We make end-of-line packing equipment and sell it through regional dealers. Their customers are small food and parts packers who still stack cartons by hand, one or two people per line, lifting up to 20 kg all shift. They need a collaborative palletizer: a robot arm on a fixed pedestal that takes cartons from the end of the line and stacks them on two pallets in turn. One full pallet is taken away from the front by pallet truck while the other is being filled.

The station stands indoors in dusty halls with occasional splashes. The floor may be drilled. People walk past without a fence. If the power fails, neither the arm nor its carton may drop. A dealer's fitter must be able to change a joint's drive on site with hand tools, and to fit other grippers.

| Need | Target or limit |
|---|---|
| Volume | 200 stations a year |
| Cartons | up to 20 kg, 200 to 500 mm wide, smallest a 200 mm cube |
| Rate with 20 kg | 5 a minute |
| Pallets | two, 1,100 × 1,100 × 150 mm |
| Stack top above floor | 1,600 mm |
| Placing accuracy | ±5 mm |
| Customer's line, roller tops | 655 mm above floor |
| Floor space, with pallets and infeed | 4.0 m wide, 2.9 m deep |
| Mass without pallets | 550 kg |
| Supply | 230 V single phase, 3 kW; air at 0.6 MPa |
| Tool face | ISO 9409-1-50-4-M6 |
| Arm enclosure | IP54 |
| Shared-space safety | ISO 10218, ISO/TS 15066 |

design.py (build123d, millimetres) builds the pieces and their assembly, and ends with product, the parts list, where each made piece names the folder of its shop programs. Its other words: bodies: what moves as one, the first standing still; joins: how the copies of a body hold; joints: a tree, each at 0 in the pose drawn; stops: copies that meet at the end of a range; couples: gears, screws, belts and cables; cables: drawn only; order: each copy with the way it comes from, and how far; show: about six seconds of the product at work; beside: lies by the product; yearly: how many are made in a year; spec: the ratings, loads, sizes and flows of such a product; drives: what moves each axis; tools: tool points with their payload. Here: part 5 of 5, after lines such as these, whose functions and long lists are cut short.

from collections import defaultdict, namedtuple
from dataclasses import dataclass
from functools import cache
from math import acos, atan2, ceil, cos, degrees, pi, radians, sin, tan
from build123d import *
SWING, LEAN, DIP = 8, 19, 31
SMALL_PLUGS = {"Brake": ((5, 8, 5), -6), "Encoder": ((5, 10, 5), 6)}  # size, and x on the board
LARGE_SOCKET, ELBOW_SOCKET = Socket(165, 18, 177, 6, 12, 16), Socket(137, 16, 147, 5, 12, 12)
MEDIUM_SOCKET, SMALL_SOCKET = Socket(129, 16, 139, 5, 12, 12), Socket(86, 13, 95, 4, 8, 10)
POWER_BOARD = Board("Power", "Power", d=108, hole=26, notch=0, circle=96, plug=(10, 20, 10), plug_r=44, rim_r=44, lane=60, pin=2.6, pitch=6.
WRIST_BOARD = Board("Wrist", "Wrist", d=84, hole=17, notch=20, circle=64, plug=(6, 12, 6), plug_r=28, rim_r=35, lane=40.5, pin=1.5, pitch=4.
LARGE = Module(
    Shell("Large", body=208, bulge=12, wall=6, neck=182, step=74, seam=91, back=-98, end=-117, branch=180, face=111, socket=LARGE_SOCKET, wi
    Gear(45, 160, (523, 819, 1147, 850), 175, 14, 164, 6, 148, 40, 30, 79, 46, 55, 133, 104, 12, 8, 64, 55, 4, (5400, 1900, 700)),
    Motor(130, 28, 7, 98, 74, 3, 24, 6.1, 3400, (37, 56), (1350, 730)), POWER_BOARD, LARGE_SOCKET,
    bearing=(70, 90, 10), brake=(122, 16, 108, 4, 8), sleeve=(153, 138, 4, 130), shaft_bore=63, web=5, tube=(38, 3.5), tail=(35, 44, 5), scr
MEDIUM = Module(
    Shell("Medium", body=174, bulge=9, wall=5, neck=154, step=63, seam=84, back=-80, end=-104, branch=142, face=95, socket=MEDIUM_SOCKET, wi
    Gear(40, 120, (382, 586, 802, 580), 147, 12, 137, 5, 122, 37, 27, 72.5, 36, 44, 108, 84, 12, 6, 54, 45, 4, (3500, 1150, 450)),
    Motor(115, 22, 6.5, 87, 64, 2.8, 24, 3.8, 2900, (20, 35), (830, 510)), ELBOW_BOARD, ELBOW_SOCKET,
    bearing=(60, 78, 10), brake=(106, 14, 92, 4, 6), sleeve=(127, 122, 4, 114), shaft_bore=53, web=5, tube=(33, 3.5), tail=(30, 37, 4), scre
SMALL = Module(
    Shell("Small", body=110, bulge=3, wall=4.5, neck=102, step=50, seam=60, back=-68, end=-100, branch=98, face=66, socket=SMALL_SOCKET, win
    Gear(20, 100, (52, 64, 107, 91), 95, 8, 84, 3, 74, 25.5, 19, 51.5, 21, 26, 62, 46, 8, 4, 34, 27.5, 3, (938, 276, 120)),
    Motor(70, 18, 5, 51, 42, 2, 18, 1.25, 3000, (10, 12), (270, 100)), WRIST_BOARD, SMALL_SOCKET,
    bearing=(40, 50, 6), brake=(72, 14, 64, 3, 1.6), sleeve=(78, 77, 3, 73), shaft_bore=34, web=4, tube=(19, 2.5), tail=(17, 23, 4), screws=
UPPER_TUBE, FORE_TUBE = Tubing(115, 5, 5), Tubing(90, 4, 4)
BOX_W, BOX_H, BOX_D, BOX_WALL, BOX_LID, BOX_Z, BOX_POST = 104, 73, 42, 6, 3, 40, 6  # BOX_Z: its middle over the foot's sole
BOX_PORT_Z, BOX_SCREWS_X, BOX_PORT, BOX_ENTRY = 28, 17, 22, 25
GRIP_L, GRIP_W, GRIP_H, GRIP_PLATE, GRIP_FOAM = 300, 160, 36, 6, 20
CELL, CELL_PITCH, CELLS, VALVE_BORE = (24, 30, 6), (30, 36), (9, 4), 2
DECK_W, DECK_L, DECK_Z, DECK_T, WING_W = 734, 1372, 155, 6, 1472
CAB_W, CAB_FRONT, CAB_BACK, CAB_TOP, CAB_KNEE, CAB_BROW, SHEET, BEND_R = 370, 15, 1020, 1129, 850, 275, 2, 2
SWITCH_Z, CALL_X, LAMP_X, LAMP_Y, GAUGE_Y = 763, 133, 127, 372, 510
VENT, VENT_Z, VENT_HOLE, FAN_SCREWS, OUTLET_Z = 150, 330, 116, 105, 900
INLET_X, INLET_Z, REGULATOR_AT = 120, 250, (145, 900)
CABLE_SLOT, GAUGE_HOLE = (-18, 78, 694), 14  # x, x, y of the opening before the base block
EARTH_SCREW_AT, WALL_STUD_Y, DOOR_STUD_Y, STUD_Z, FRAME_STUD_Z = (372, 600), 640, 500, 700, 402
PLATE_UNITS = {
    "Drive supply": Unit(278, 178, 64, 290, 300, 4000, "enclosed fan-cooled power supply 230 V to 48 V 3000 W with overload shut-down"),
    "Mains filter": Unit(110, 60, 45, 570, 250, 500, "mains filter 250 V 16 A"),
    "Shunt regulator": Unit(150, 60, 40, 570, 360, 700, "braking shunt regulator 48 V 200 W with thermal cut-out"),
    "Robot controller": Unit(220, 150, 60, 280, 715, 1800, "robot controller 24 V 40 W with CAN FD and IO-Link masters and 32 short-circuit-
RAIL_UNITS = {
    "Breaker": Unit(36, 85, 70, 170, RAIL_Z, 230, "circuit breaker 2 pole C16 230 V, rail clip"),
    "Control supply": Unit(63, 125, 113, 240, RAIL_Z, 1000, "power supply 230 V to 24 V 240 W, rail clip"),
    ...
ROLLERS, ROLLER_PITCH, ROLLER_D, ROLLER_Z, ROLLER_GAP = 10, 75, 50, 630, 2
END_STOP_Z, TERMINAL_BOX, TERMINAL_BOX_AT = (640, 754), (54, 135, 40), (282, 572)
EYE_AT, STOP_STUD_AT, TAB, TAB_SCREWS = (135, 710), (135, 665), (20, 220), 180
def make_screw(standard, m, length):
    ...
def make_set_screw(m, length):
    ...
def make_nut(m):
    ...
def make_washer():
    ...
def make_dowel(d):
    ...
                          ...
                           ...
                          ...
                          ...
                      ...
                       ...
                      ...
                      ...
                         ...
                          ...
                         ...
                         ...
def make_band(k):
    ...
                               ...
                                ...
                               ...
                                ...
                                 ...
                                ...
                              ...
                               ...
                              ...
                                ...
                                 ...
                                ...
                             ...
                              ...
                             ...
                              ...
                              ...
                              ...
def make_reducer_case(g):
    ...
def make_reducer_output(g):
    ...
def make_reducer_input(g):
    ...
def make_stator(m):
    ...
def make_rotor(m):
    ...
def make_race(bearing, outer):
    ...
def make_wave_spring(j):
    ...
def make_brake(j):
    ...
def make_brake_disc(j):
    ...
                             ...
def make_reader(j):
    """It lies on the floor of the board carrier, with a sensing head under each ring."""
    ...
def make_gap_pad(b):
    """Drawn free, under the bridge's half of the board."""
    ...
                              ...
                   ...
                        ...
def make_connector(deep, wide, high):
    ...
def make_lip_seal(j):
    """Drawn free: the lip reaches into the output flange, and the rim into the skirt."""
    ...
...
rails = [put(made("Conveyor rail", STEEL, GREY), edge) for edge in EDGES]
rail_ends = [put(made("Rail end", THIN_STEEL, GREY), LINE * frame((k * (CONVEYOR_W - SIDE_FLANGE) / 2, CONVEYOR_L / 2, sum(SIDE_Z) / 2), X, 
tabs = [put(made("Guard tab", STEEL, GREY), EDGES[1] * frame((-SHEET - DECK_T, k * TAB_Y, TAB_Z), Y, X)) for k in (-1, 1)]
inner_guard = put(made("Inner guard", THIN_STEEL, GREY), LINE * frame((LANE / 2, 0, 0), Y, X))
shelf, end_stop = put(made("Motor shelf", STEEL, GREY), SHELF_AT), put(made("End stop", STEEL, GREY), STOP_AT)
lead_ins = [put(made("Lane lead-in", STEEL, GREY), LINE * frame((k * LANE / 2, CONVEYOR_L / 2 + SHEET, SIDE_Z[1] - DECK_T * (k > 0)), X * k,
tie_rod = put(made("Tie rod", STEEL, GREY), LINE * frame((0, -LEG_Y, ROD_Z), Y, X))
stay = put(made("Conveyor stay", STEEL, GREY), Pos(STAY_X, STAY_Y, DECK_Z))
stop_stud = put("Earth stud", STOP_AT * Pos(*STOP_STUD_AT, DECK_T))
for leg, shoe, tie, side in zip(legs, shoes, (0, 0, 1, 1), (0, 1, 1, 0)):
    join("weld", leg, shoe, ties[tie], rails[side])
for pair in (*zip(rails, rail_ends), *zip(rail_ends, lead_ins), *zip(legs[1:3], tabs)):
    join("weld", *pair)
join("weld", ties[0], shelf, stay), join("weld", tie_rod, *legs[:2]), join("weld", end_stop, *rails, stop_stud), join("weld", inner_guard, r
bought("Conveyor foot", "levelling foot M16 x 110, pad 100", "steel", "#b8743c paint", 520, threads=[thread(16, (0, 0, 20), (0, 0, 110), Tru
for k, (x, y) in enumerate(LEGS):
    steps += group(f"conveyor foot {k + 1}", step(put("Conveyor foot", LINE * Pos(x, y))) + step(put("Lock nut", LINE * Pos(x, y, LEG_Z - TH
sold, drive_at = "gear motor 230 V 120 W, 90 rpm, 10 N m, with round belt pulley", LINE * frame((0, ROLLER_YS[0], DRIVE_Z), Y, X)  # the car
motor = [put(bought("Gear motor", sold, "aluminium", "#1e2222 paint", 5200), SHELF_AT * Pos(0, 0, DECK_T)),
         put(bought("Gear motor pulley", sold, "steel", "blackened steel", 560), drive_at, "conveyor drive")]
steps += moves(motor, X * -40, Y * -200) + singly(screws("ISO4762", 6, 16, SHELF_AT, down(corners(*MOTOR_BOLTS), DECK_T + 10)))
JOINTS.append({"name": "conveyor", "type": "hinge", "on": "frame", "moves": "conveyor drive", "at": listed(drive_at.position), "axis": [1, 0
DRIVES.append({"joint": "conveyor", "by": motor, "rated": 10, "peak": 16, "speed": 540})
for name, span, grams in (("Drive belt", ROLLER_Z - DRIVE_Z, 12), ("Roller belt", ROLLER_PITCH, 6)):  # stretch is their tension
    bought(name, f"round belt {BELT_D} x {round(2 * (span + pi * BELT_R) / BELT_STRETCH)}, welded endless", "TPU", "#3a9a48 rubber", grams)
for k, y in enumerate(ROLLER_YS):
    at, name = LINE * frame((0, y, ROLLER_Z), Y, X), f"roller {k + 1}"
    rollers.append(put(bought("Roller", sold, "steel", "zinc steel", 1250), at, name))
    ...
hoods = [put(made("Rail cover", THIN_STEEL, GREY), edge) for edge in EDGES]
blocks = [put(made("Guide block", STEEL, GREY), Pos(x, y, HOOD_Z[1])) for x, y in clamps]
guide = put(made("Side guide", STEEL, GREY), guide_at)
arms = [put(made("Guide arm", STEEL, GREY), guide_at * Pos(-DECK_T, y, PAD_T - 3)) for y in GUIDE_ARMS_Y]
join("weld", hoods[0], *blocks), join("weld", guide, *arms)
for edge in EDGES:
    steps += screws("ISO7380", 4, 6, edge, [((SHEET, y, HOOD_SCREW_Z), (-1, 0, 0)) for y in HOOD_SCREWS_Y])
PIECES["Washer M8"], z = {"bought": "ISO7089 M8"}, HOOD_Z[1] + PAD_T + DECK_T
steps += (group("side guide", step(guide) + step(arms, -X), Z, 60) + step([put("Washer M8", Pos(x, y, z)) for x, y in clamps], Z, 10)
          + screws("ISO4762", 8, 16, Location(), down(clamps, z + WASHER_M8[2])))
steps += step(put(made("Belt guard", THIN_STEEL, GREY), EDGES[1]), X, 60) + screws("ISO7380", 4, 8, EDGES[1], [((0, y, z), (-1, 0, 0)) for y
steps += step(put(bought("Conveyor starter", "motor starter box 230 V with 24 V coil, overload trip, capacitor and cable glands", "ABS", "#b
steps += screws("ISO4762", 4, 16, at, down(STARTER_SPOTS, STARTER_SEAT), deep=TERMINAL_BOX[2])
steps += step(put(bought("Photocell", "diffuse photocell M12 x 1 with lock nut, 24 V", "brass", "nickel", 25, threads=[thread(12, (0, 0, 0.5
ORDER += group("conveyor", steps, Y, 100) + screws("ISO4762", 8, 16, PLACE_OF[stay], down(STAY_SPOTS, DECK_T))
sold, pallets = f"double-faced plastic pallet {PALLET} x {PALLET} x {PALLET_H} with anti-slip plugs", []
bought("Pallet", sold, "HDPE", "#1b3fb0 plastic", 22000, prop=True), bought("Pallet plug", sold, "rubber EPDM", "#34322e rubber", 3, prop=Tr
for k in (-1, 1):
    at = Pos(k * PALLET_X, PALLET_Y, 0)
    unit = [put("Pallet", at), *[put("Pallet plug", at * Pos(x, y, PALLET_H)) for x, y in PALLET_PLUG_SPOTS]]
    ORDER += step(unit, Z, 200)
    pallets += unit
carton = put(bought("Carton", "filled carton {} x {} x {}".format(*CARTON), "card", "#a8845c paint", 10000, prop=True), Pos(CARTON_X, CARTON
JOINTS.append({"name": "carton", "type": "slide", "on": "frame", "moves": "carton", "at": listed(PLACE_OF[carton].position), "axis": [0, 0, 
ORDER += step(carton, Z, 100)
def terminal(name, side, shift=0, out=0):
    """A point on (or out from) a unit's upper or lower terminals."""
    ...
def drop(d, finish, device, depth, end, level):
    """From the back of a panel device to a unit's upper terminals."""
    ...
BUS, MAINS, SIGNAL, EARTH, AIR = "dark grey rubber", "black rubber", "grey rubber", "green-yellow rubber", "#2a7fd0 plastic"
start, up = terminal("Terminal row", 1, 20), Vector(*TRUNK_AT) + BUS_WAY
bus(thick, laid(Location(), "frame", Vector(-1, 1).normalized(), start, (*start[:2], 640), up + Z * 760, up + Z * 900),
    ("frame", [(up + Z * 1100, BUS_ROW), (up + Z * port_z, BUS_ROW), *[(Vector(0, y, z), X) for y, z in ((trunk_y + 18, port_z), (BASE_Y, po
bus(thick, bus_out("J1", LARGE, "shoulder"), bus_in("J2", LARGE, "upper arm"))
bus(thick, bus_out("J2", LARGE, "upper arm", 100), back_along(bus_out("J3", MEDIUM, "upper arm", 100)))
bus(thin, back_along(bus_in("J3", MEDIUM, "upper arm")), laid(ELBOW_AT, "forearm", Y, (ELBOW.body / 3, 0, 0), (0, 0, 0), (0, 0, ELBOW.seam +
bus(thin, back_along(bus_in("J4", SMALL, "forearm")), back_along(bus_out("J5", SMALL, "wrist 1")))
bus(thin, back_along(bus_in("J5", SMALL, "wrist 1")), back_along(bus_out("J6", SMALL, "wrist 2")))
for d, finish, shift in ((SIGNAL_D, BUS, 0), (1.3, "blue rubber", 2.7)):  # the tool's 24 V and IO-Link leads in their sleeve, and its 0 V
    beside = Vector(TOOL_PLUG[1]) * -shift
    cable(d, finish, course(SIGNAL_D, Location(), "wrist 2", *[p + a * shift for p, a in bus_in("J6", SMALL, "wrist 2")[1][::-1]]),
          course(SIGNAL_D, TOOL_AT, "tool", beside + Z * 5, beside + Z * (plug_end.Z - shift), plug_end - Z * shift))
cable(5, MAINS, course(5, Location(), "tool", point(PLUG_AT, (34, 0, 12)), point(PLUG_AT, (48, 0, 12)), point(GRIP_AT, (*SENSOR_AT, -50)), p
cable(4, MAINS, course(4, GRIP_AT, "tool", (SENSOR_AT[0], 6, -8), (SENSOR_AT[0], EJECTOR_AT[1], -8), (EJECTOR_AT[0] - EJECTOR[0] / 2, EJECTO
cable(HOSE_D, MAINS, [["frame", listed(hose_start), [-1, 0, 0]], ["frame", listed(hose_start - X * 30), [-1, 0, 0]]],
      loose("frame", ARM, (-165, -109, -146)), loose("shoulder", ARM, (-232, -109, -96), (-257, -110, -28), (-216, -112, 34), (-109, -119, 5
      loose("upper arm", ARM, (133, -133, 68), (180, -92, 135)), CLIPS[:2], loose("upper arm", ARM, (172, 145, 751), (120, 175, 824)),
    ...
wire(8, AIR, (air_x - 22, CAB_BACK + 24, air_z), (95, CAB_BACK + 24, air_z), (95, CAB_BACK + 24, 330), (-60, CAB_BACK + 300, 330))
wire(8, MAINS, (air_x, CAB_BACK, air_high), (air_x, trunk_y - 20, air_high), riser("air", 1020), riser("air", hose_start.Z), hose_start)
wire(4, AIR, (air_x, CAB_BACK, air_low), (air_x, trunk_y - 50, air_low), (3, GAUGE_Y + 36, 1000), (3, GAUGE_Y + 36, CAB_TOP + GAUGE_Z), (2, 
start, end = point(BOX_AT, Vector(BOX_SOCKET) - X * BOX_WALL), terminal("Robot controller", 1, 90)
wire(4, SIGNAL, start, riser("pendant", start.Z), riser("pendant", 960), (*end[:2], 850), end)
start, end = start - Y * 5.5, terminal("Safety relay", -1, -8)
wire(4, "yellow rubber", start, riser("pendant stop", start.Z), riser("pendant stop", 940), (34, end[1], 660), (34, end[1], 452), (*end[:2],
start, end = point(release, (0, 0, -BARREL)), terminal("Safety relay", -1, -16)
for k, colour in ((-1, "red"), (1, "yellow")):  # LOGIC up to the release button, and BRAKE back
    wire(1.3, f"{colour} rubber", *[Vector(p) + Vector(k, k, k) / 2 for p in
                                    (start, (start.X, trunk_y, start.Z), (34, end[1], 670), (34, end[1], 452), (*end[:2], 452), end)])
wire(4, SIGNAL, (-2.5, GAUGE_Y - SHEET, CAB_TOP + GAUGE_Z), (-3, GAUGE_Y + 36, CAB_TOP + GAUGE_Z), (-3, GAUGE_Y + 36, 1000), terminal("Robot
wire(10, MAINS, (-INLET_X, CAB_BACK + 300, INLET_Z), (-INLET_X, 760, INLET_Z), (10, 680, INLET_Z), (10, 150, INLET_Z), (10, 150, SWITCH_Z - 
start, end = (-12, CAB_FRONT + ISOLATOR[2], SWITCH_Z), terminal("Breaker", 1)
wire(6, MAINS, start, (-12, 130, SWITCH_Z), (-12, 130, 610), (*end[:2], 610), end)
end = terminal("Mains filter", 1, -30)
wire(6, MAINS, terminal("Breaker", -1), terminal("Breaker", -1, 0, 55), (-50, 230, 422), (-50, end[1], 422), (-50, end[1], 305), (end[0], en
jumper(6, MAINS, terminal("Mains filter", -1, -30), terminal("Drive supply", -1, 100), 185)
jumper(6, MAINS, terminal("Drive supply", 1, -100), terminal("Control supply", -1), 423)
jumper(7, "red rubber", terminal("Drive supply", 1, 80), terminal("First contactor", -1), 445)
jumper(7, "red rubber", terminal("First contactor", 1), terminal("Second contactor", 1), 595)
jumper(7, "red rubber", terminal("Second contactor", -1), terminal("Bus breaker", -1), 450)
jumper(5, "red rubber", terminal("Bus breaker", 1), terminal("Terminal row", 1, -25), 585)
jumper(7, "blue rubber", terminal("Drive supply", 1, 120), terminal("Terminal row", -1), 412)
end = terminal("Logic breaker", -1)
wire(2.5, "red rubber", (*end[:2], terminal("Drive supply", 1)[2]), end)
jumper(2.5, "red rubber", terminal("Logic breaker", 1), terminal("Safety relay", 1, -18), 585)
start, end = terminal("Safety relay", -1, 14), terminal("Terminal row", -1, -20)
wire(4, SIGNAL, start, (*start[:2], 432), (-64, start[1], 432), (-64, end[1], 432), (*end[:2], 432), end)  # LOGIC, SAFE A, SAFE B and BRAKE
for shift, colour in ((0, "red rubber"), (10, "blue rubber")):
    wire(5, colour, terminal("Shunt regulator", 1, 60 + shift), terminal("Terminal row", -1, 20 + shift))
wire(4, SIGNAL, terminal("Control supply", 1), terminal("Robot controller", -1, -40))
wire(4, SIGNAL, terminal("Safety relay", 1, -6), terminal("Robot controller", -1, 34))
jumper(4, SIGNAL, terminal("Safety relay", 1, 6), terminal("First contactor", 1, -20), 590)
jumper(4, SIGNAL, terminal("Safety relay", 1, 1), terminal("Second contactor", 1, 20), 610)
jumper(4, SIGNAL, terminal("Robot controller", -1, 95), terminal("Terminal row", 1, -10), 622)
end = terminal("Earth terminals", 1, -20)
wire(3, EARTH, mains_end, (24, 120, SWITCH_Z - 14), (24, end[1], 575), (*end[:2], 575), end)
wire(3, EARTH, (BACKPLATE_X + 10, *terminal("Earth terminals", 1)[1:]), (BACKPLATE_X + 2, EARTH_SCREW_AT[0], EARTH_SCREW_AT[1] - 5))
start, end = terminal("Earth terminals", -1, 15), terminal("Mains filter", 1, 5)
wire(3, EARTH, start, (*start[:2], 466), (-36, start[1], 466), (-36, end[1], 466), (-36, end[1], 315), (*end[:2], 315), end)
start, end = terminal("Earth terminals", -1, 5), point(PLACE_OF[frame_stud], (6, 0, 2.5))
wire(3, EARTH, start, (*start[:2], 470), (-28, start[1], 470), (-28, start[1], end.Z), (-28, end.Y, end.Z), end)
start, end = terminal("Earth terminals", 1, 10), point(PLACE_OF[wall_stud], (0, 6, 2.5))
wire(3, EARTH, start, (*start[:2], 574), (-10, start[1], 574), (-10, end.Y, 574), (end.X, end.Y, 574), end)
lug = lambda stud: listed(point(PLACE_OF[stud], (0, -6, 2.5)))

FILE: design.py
cable(3, EARTH, [["frame", lug(wall_stud), [0, 0, 1]], ["frame", [140, 600, STUD_Z + 70]], ["door", [145, 520, STUD_Z + 70]], ["door", lug(door_stud), [0, 0, -1]]])
for k, (_, _, contacts, at) in enumerate(DEVICES):
    if contacts == "Contact block":
        drop(4, SIGNAL, at, CONTACTS[2], terminal("Robot controller", 1, 8 * k - 60), 808 + 5 * k)
start, end = point(DEVICES[4][3], (0, 0, -CONTACTS[2])), terminal("Safety relay", -1)
wire(4, "yellow rubber", start, point(DEVICES[4][3], (0, 0, -CONTACTS[2] - 30)), (12, end[1], 640), (12, end[1], 445), (end[0], end[1], 445), end)
drop(5, SIGNAL, screen, 45, terminal("Robot controller", 1, 30), 860)
for shift, colour in ((-2, "red rubber"), (2, "blue rubber")):  # lamps and fan
    for k in (-1, 1):
        end = terminal("Robot controller", 1, 65 + 10 * k + shift)
        wire(2, colour, (k * LAMP_X, LAMP_Y + shift, CAB_TOP - BARREL), (k * LAMP_X, LAMP_Y + shift, 1020), (*end[:2], 880), end)
    end = terminal("Robot controller", -1, shift - 100)
    wire(2, colour, (-50, CAB_FRONT + 16 + shift, VENT_Z + 60), (-50, CAB_FRONT + 16 + shift, 590), (*end[:2], 622), end)


def starter(out, down):
    """A gland on the starter's left face: how far out from the end stop, and down from its top."""
    return point(STOP_AT, (TERMINAL_BOX_AT[0] - TERMINAL_BOX[0] / 2, TERMINAL_BOX_AT[1] + TERMINAL_BOX[1] / 2 - down, DECK_T + out))


def to_starter(gland, x, end):
    """From a rear gland, along the deck and up."""
    return [(gland, CAB_BACK + 70, INLET_Z), (x, CAB_BACK + 120, DECK_Z + 5), (x, end.Y, DECK_Z + 5), (x, end.Y, end.Z), end]


start = terminal("Mains filter", -1, 35)
wire(7, MAINS, start, (*start[:2], 194), (start[0], 660, 194), (start[0], 720, INLET_Z), (start[0], 975, INLET_Z), (0, 975, INLET_Z), *to_starter(0, 0, starter(20, 10)))
start = terminal("Safety relay", 1, -12)  # the starter's coil
wire(6, SIGNAL, start, (*start[:2], 618), (4, start[1], 618), (4, 660, 618), (INLET_X, 690, 560), (INLET_X, 690, INLET_Z), *to_starter(INLET_X, 20, starter(20, 22)))
start = starter(7, 34)
wire(5, MAINS, start, (40, start.Y, start.Z), (40, start.Y, 500), (40, drive_at.position.Y, 500), (40, drive_at.position.Y, DRIVE_Z + 52))
eye, end = point(STOP_AT, (*EYE_AT, 40)), starter(33, 10)
wire(4, SIGNAL, eye, eye - Y * 14, (eye.X, eye.Y - 14, end.Z), (end.X - 40, end.Y, end.Z), end)
start, end = starter(2.5, 5), point(PLACE_OF[stop_stud], (0, -6, 2.5))
wire(3, EARTH, start, (end.X, end.Y, start.Z), end)


PICK, SET_DOWN = (-34.7, 3.1), (-75.8, -42.8)  # J2 and J3 over the carton on the conveyor, and over one in a pallet's first layer


def plumb(seconds, shoulder, elbow, **others):
    """A move in which J4 keeps the gripper level."""
    return {"move": {"J2": shoulder, "J3": elbow, "J4": elbow - shoulder, **others}, "seconds": seconds}


def copies(name, shape):
    return [place * shape for place in PLACES[name]]


if __name__ == "__main__":
    assembly = Compound(children=[
        *copies("Front tube", make_front_tube()),  # Front tube
        *copies("Side tube", make_side_tube()),  # Side tube
        *copies("Cross tube", make_cross_tube()),  # Cross tube
        *copies("Rear plate", make_rear_plate()),  # Rear plate
        *copies("Seat plate", make_seat_plate()),  # Seat plate
        *copies("Nut plate", make_nut_plate()),  # Nut plate
        *copies("Bracket pad", make_bracket_pad()),  # Bracket pad
        *copies("Deck", make_deck()),  # Deck
        *copies("Rear deck", make_rear_deck()),  # Rear deck
        *copies("Stanchion", make_stanchion()),  # Stanchion
        *copies("Earth stud", make_earth_stud()),  # Earth stud
        *copies("Pallet beam", make_pallet_beam()),  # Pallet beam
        *copies("Beam cap", make_beam_cap()),  # Beam cap
        *copies("Beam block", make_beam_block()),  # Beam block
        *copies("Beam sleeve", make_beam_sleeve()),  # Beam sleeve
        *copies("Floor bracket", make_floor_bracket()),  # Floor bracket
        *copies("Cover plate", make_cover_plate()),  # Cover plate
        *copies("Levelling foot", make_levelling_foot(60)),  # Levelling foot
        *copies("Lock nut", make_nut(16)),  # Lock nut
        *copies("Small cover plate", make_small_cover_plate()),  # Small cover plate
        *copies("Pedestal sole", make_pedestal_sole()),  # Pedestal sole
        *copies("Pedestal tube", make_pedestal_tube()),  # Pedestal tube
        *copies("Pedestal head", make_pedestal_head()),  # Pedestal head
        *copies("Backplate", make_backplate()),  # Backplate
        *copies("Mounting rail", make_mounting_rail()),  # Mounting rail
        *copies("Drive supply", make_plate_unit(PLATE_UNITS["Drive supply"])),  # Drive supply
        *copies("Mains filter", make_plate_unit(PLATE_UNITS["Mains filter"])),  # Mains filter
        *copies("Shunt regulator", make_plate_unit(PLATE_UNITS["Shunt regulator"])),  # Shunt regulator
        *copies("Robot controller", make_plate_unit(PLATE_UNITS["Robot controller"])),  # Robot controller
        *copies("Breaker", make_rail_unit(RAIL_UNITS["Breaker"])),  # Breaker
        *copies("Control supply", make_rail_unit(RAIL_UNITS["Control supply"])),  # Control supply
        *copies("Logic breaker", make_rail_unit(RAIL_UNITS["Logic breaker"])),  # Logic breaker
        *copies("Safety relay", make_rail_unit(RAIL_UNITS["Safety relay"])),  # Safety relay
        *copies("Earth terminals", make_rail_unit(RAIL_UNITS["Earth terminals"])),  # Earth terminals
        *copies("First contactor", make_rail_unit(RAIL_UNITS["First contactor"])),  # First contactor
        *copies("Second contactor", make_rail_unit(RAIL_UNITS["Second contactor"])),  # Second contactor
        *copies("Bus breaker", make_rail_unit(RAIL_UNITS["Bus breaker"])),  # Bus breaker
        *copies("Terminal row", make_rail_unit(RAIL_UNITS["Terminal row"])),  # Terminal row
        *copies("Earth screw", make_earth_screw()),  # Earth screw
        *copies("Cabinet front", make_cabinet_front()),  # Cabinet front
        *copies("Cabinet left side", make_cabinet_left_side()),  # Cabinet left side
        *copies("Cabinet right side", make_cabinet_right_side()),  # Cabinet right side
        *copies("Cabinet back", make_cabinet_back()),  # Cabinet back
        *copies("Door stop", make_door_stop()),  # Door stop
        *copies("Hinge channel", make_hinge_channel()),  # Hinge channel
        *copies("Door", make_door()),  # Door
        *copies("Hinge knuckle", make_hinge_knuckle()),  # Hinge knuckle
        *copies("Hinge pin", make_hinge_pin()),  # Hinge pin
        *copies("Nut strip", make_nut_strip()),  # Nut strip
        *copies("Lock case", make_lock_case()),  # Lock case
        *copies("Lock handle", make_lock_handle()),  # Lock handle
        *copies("Lock tongue", make_lock_tongue()),  # Lock tongue
        *copies("Tongue washer", make_tongue_washer()),  # Tongue washer
        *copies("Legend holder", make_legend_holder()),  # Legend holder
        *copies("Red button", make_button()),  # Red button
        *copies("Contact block", make_contact_block(*CONTACTS)),  # Contact block
        *copies("Green button", make_button()),  # Green button
        *copies("Lit red button", make_button()),  # Lit red button
        *copies("Blue button", make_button()),  # Blue button
        *copies("Stop collar", make_stop_collar()),  # Stop collar
        *copies("Stop button", make_stop_button()),  # Stop button
        *copies("Stop contact block", make_contact_block(*CONTACTS)),  # Stop contact block
        *copies("Isolator plate", make_isolator_plate()),  # Isolator plate
        *copies("Isolator knob", make_isolator_knob()),  # Isolator knob
        *copies("Isolator switch", make_contact_block(*ISOLATOR)),  # Isolator switch
        *copies("Dome lamp", make_dome_lamp()),  # Dome lamp
        *copies("Ring nut", make_ring_nut()),  # Ring nut
        *copies("Screen case", make_screen_case()),  # Screen case
        *copies("Screen frame", make_screen_frame()),  # Screen frame
        *copies("Screen bed", make_screen_bed()),  # Screen bed
        *copies("Screen glass", make_screen_glass()),  # Screen glass
        *copies("Vent grille", make_vent_grille()),  # Vent grille
        *copies("Fan", make_fan()),  # Fan
        *copies("Gauge bracket", make_gauge_bracket()),  # Gauge bracket
        *copies("Nut M4", make_nut(4)),  # Nut M4
        *copies("Pressure switch", make_pressure_switch()),  # Pressure switch
        *copies("Roof grommet", make_grommet(GAUGE_HOLE, SHEET + 1)),  # Roof grommet
        *copies("Cable entry", make_cable_entry()),  # Cable entry
        *copies("Roof seal", make_roof_seal()),  # Roof seal
        *copies("Service gasket", make_service_gasket()),  # Service gasket
        *copies("Service cover", make_service_cover()),  # Service cover
        *copies("Filter regulator", make_regulator()),  # Filter regulator
        *copies("Cable gland", make_gland()),  # Cable gland
        *copies("Gland nut", make_gland_nut()),  # Gland nut
        *copies("Release button", make_release_button()),  # Release button
        *copies("Release nut", make_release_nut()),  # Release nut
        *copies("Base block", make_base_block()),  # Base block
        *copies("Dowel 6", make_dowel(6)),  # Dowel 6
        *copies("Foot", make_foot()),  # Foot
        *copies("Large housing", make_large_housing()),  # Large housing
        *copies("Large motor sleeve", make_large_motor_sleeve()),  # Large motor sleeve
        *copies("Large rotor shaft", make_large_rotor_shaft()),  # Large rotor shaft
        *copies("Large output flange", make_large_output_flange()),  # Large output flange
        *copies("Large cable tube", make_large_cable_tube()),  # Large cable tube
        *copies("Large board carrier", make_large_board_carrier()),  # Large board carrier

        *copies("Large reducer case", make_reducer_case(LARGE.gear)),  # Large reducer case
        *copies("Large reducer output", make_reducer_output(LARGE.gear)),  # Large reducer output
        *copies("Large reducer input", make_reducer_input(LARGE.gear)),  # Large reducer input
        *copies("Large stator", make_stator(LARGE.motor)),  # Large stator
        *copies("Large rotor", make_rotor(LARGE.motor)),  # Large rotor
        *copies("Large bearing outer ring", make_race(LARGE.bearing, outer=True)),  # Large bearing outer ring
        *copies("Large bearing inner ring", make_race(LARGE.bearing, outer=False)),  # Large bearing inner ring
        *copies("Large tube bearing outer ring", make_race(LARGE.tail, outer=True)),  # Large tube bearing outer ring
        *copies("Large tube bearing inner ring", make_race(LARGE.tail, outer=False)),  # Large tube bearing inner ring
        *copies("Large wave spring", make_wave_spring(LARGE)),  # Large wave spring
        *copies("Large brake", make_brake(LARGE)),  # Large brake
        *copies("Large brake disc", make_brake_disc(LARGE)),  # Large brake disc
        *copies("Large encoder reader", make_reader(LARGE)),  # Large encoder reader
        *copies("Large motor encoder ring", make_encoder_ring(LARGE.shaft_seat)),  # Large motor encoder ring
        *copies("Large output encoder ring", make_encoder_ring(LARGE.tube_seat)),  # Large output encoder ring
        *copies("Large lip seal", make_lip_seal(LARGE)),  # Large lip seal
        *copies("Board spacer", make_spacer()),  # Board spacer
        *copies("Power drive board", make_power_drive_board()),  # Power drive board
        *copies("Elbow drive board", make_elbow_drive_board()),  # Elbow drive board
        *copies("Power connector", make_connector(*POWER_BOARD.plug)),  # Power connector
        *copies("Brake connector", make_connector(*SMALL_PLUGS["Brake"][0])),  # Brake connector
        *copies("Encoder connector", make_connector(*SMALL_PLUGS["Encoder"][0])),  # Encoder connector
        *copies("Power cable bush", make_cable_bush(POWER_BOARD)),  # Power cable bush
        *copies("Power gap pad", make_gap_pad(POWER_BOARD)),  # Power gap pad
        *copies("Large gasket", make_large_gasket()),  # Large gasket
        *copies("Large cap", make_large_cap()),  # Large cap
        *copies("Medium housing", make_medium_housing()),  # Medium housing
        *copies("Medium motor sleeve", make_medium_motor_sleeve()),  # Medium motor sleeve
        *copies("Medium rotor shaft", make_medium_rotor_shaft()),  # Medium rotor shaft
        *copies("Medium output flange", make_medium_output_flange()),  # Medium output flange
        *copies("Medium cable tube", make_medium_cable_tube()),  # Medium cable tube
        *copies("Medium board carrier", make_medium_board_carrier()),  # Medium board carrier
        *copies("Medium reducer case", make_reducer_case(MEDIUM.gear)),  # Medium reducer case
        *copies("Medium reducer output", make_reducer_output(MEDIUM.gear)),  # Medium reducer output
        *copies("Medium reducer input", make_reducer_input(MEDIUM.gear)),  # Medium reducer input
        *copies("Medium stator", make_stator(MEDIUM.motor)),  # Medium stator
        *copies("Medium rotor", make_rotor(MEDIUM.motor)),  # Medium rotor
        *copies("Medium bearing outer ring", make_race(MEDIUM.bearing, outer=True)),  # Medium bearing outer ring
        *copies("Medium bearing inner ring", make_race(MEDIUM.bearing, outer=False)),  # Medium bearing inner ring
        *copies("Medium tube bearing outer ring", make_race(MEDIUM.tail, outer=True)),  # Medium tube bearing outer ring
        *copies("Medium tube bearing inner ring", make_race(MEDIUM.tail, outer=False)),  # Medium tube bearing inner ring
        *copies("Medium wave spring", make_wave_spring(MEDIUM)),  # Medium wave spring
        *copies("Medium brake", make_brake(MEDIUM)),  # Medium brake
        *copies("Medium brake disc", make_brake_disc(MEDIUM)),  # Medium brake disc
        *copies("Medium encoder reader", make_reader(MEDIUM)),  # Medium encoder reader
        *copies("Medium motor encoder ring", make_encoder_ring(MEDIUM.shaft_seat)),  # Medium motor encoder ring
        *copies("Medium output encoder ring", make_encoder_ring(MEDIUM.tube_seat)),  # Medium output encoder ring
        *copies("Medium lip seal", make_lip_seal(MEDIUM)),  # Medium lip seal
        *copies("Dowel 5", make_dowel(5)),  # Dowel 5
        *copies("Medium gasket", make_medium_gasket()),  # Medium gasket
        *copies("Medium cap", make_medium_cap()),  # Medium cap
        *copies("Small housing", make_small_housing()),  # Small housing
        *copies("Small motor sleeve", make_small_motor_sleeve()),  # Small motor sleeve
        *copies("Small rotor shaft", make_small_rotor_shaft()),  # Small rotor shaft
        *copies("Small output flange", make_small_output_flange()),  # Small output flange
        *copies("Small cable tube", make_small_cable_tube()),  # Small cable tube
        *copies("Small board carrier", make_small_board_carrier()),  # Small board carrier
        *copies("Small reducer case", make_reducer_case(SMALL.gear)),  # Small reducer case
        *copies("Small reducer output", make_reducer_output(SMALL.gear)),  # Small reducer output
        *copies("Small reducer input", make_reducer_input(SMALL.gear)),  # Small reducer input
        *copies("Small stator", make_stator(SMALL.motor)),  # Small stator
        *copies("Small rotor", make_rotor(SMALL.motor)),  # Small rotor
        *copies("Small bearing outer ring", make_race(SMALL.bearing, outer=True)),  # Small bearing outer ring
        *copies("Small bearing inner ring", make_race(SMALL.bearing, outer=False)),  # Small bearing inner ring
        *copies("Small tube bearing outer ring", make_race(SMALL.tail, outer=True)),  # Small tube bearing outer ring
        *copies("Small tube bearing inner ring", make_race(SMALL.tail, outer=False)),  # Small tube bearing inner ring
        *copies("Small wave spring", make_wave_spring(SMALL)),  # Small wave spring
        *copies("Small brake", make_brake(SMALL)),  # Small brake
        *copies("Small brake disc", make_brake_disc(SMALL)),  # Small brake disc
        *copies("Small encoder reader", make_reader(SMALL)),  # Small encoder reader
        *copies("Small motor encoder ring", make_encoder_ring(SMALL.shaft_seat)),  # Small motor encoder ring
        *copies("Small output encoder ring", make_encoder_ring(SMALL.tube_seat)),  # Small output encoder ring
        *copies("Small lip seal", make_lip_seal(SMALL)),  # Small lip seal
        *copies("Wrist drive board", make_wrist_drive_board()),  # Wrist drive board
        *copies("Wrist connector", make_connector(*WRIST_BOARD.plug)),  # Wrist connector
        *copies("Wrist cable bush", make_cable_bush(WRIST_BOARD)),  # Wrist cable bush
        *copies("Wrist gap pad", make_gap_pad(WRIST_BOARD)),  # Wrist gap pad
        *copies("Dowel 4", make_dowel(4)),  # Dowel 4
        *copies("Small gasket", make_small_gasket()),  # Small gasket
        *copies("Small cap", make_small_cap()),  # Small cap
        *copies("Upper arm tube", make_upper_arm_tube()),  # Upper arm tube
        *copies("Shoulder fitting", make_shoulder_fitting()),  # Shoulder fitting
        *copies("Elbow fitting", make_elbow_fitting()),  # Elbow fitting
        *copies("Forearm tube", make_forearm_tube()),  # Forearm tube
        *copies("Forearm fitting", make_forearm_fitting()),  # Forearm fitting
        *copies("Wrist fitting", make_wrist_fitting()),  # Wrist fitting
        *copies("Elbow housing", make_elbow_housing()),  # Elbow housing
        *copies("Foot band", make_band(LARGE_SOCKET)),  # Foot band
        *copies("Large band", make_band(LARGE_SOCKET)),  # Large band
        *copies("Medium band", make_band(MEDIUM_SOCKET)),  # Medium band
        *copies("Elbow band", make_band(ELBOW_SOCKET)),  # Elbow band
        *copies("Elbow gasket", make_elbow_gasket()),  # Elbow gasket
        *copies("Elbow cap", make_elbow_cap()),  # Elbow cap
        *copies("Small band", make_band(SMALL_SOCKET)),  # Small band
        *copies("Junction box", make_junction_box()),  # Junction box
        *copies("Trunk grommet", make_trunk_grommet()),  # Trunk grommet
        *copies("Port grommet", make_grommet(BOX_PORT, BOX_WALL)),  # Port grommet
        *copies("Hose gland", make_hose_gland()),  # Hose gland
        *copies("Service socket", make_service_socket()),  # Service socket
        *copies("Blanking plug", make_blanking_plug()),  # Blanking plug
        *copies("Lid seal", make_lid_seal()),  # Lid seal
        *copies("Junction box lid", make_junction_box_lid()),  # Junction box lid
        *copies("Tool flange", make_tool_flange()),  # Tool flange
        *copies("Tool plug", make_tool_plug()),  # Tool plug
        *copies("Gripper stem", make_gripper_stem()),  # Gripper stem
        *copies("Gripper body", make_gripper_body()),  # Gripper body
        *copies("Suction plate", make_suction_plate()),  # Suction plate
        *copies("Suction foam", make_suction_foam()),  # Suction foam
        *copies("Flow valve", make_flow_valve()),  # Flow valve
        *copies("Ejector", make_ejector()),  # Ejector
        *copies("Vacuum sensor", make_vacuum_sensor()),  # Vacuum sensor
        *copies("Sealing ring", make_sealing_ring()),  # Sealing ring
        *copies("Gripper seal", make_gripper_seal()),  # Gripper seal
        *copies("Upper arm hose clip", make_hose_clip(UPPER_TUBE)),  # Upper arm hose clip
        *copies("Upper arm hose strap", make_hose_strap(UPPER_TUBE)),  # Upper arm hose strap
        *copies("Forearm hose clip", make_hose_clip(FORE_TUBE)),  # Forearm hose clip
        *copies("Forearm hose strap", make_hose_strap(FORE_TUBE)),  # Forearm hose strap
        *copies("Conveyor leg", make_conveyor_leg()),  # Conveyor leg
        *copies("Leg plate", make_leg_plate()),  # Leg plate
        *copies("Conveyor tie", make_conveyor_tie()),  # Conveyor tie
        *copies("Conveyor rail", make_conveyor_rail()),  # Conveyor rail
        *copies("Rail end", make_rail_end()),  # Rail end
        *copies("Lane lead-in", make_lane_lead_in()),  # Lane lead-in
        *copies("Tie rod", make_tie_rod()),  # Tie rod
        *copies("Conveyor stay", make_conveyor_stay()),  # Conveyor stay
        *copies("Guard tab", make_guard_tab()),  # Guard tab
        *copies("Inner guard", make_inner_guard()),  # Inner guard
        *copies("Motor shelf", make_motor_shelf()),  # Motor shelf
        *copies("End stop", make_end_stop()),  # End stop
        *copies("Conveyor foot", make_levelling_foot(100)),  # Conveyor foot
        *copies("Gear motor", make_gear_motor()),  # Gear motor
        *copies("Gear motor pulley", make_motor_pulley()),  # Gear motor pulley
        *copies("Roller", make_roller()),  # Roller
        *copies("Roller axle", make_roller_axle()),  # Roller axle
        *copies("Drive belt", make_round_belt(ROLLER_Z - DRIVE_Z)),  # Drive belt
        *copies("Roller belt", make_round_belt(ROLLER_PITCH)),  # Roller belt
        *copies("Rail cover", make_rail_cover()),  # Rail cover
        *copies("Guide block", make_guide_block()),  # Guide block
        *copies("Side guide", make_side_guide()),  # Side guide
        *copies("Guide arm", make_guide_arm()),  # Guide arm
        *copies("Washer M8", make_washer()),  # Washer M8
        *copies("Belt guard", make_belt_guard()),  # Belt guard
        *copies("Conveyor starter", make_terminal_box()),  # Conveyor starter
        *copies("Photocell", make_photocell()),  # Photocell
        *copies("Pallet", make_pallet()),  # Pallet
        *copies("Pallet plug", make_pallet_plug()),  # Pallet plug
        *copies("Carton", make_carton()),  # Carton
        *copies("Countersunk screw M4x10", make_screw("ISO10642", 4, 10)),  # Countersunk screw M4x10
        *copies("Countersunk screw M5x10", make_screw("ISO10642", 5, 10)),  # Countersunk screw M5x10
        *copies("Countersunk screw M5x12", make_screw("ISO10642", 5, 12)),  # Countersunk screw M5x12
        *copies("Countersunk screw M6x16", make_screw("ISO10642", 6, 16)),  # Countersunk screw M6x16
        *copies("Cap screw M3x6", make_screw("ISO4762", 3, 6)),  # Cap screw M3x6
        *copies("Cap screw M3x8", make_screw("ISO4762", 3, 8)),  # Cap screw M3x8
        *copies("Cap screw M3x12", make_screw("ISO4762", 3, 12)),  # Cap screw M3x12
        *copies("Cap screw M3x16", make_screw("ISO4762", 3, 16)),  # Cap screw M3x16
        *copies("Cap screw M3x30", make_screw("ISO4762", 3, 30)),  # Cap screw M3x30
        *copies("Cap screw M4x10", make_screw("ISO4762", 4, 10)),  # Cap screw M4x10
        *copies("Cap screw M4x12", make_screw("ISO4762", 4, 12)),  # Cap screw M4x12
        *copies("Cap screw M4x16", make_screw("ISO4762", 4, 16)),  # Cap screw M4x16
        *copies("Cap screw M4x20", make_screw("ISO4762", 4, 20)),  # Cap screw M4x20
        *copies("Cap screw M4x35", make_screw("ISO4762", 4, 35)),  # Cap screw M4x35
        *copies("Cap screw M4x50", make_screw("ISO4762", 4, 50)),  # Cap screw M4x50
        *copies("Cap screw M5x16", make_screw("ISO4762", 5, 16)),  # Cap screw M5x16
        *copies("Cap screw M5x25", make_screw("ISO4762", 5, 25)),  # Cap screw M5x25
        *copies("Cap screw M6x10", make_screw("ISO4762", 6, 10)),  # Cap screw M6x10
        *copies("Cap screw M6x12", make_screw("ISO4762", 6, 12)),  # Cap screw M6x12
        *copies("Cap screw M6x16", make_screw("ISO4762", 6, 16)),  # Cap screw M6x16
        *copies("Cap screw M6x20", make_screw("ISO4762", 6, 20)),  # Cap screw M6x20
        *copies("Cap screw M6x30", make_screw("ISO4762", 6, 30)),  # Cap screw M6x30
        *copies("Cap screw M8x16", make_screw("ISO4762", 8, 16)),  # Cap screw M8x16
        *copies("Cap screw M8x20", make_screw("ISO4762", 8, 20)),  # Cap screw M8x20
        *copies("Cap screw M8x35", make_screw("ISO4762", 8, 35)),  # Cap screw M8x35
        *copies("Cap screw M12x45", make_screw("ISO4762", 12, 45)),  # Cap screw M12x45
        *copies("Cap screw M12x140", make_screw("ISO4762", 12, 140)),  # Cap screw M12x140
        *copies("Cap screw M16x70", make_screw("ISO4762", 16, 70)),  # Cap screw M16x70
        *copies("Button screw M4x6", make_screw("ISO7380", 4, 6)),  # Button screw M4x6
        *copies("Button screw M4x8", make_screw("ISO7380", 4, 8)),  # Button screw M4x8
        *copies("Button screw M4x10", make_screw("ISO7380", 4, 10)),  # Button screw M4x10
        *copies("Button screw M6x12", make_screw("ISO7380", 6, 12)),  # Button screw M6x12
        *copies("Button screw M8x12", make_screw("ISO7380", 8, 12)),  # Button screw M8x12
        *copies("Set screw M3x6", make_set_screw(3, 6)),  # Set screw M3x6
    ])

# Every screw in the arm and the gripper is of class 12.9 (countersunk and button heads: 10.9) and set with medium thread locker.
# The joints' ranges are the arm's own; on this pedestal the controller also keeps it off the cabinet, which J2 would meet at -144 and at 176 degrees.
product = {
    "name": "Collaborative palletizer, 20 kg, on a fixed pedestal",
    "yearly": 200,
    "pieces": PIECES,
    "bodies": BODIES,
    "joins": JOINS,
    "joints": JOINTS,
    "stops": [{"joint": "door", "at": 0, "between": [door, door_stop]}, {"joint": "door", "at": round(DOOR_SWING, 1), "between": [door, right]}],
    "couples": COUPLES,
    "drives": DRIVES,
    "tools": [{"on": foam, "at": listed(point(GRIP_AT, (0, 0, GRIP_H + GRIP_PLATE + GRIP_FOAM))), "payload_kg": 20}],
    "cables": CABLES,
    "order": ORDER,
    "beside": pallets,
    "show": [
        plumb(1, *PICK, J6=SWING, conveyor=360), plumb(1.2, 0, 0), plumb(1.7, -20, -10, J1=-107, J5=10, J6=-9), plumb(1.5, *SET_DOWN, J5=0),
        plumb(1.3, -10, -5), plumb(2.4, -20, -10, J1=77, J6=-5, conveyor=1080)],
    "spec": {"grams": 470000, "size": [3590, None, None], "volts": 230, "watts": 3000, "mates": [[tool, "PCD 50"]],
             "flows": [{"of": "air", "bar": 0.6, "bore": VALVE_BORE, "in": listed(point(GRIP_AT, (*SUCTION[0], GRIP_H + GRIP_PLATE + 2))), "out": listed(point(GRIP_AT, (*EJECTOR_PORT, -2)))}]},
}
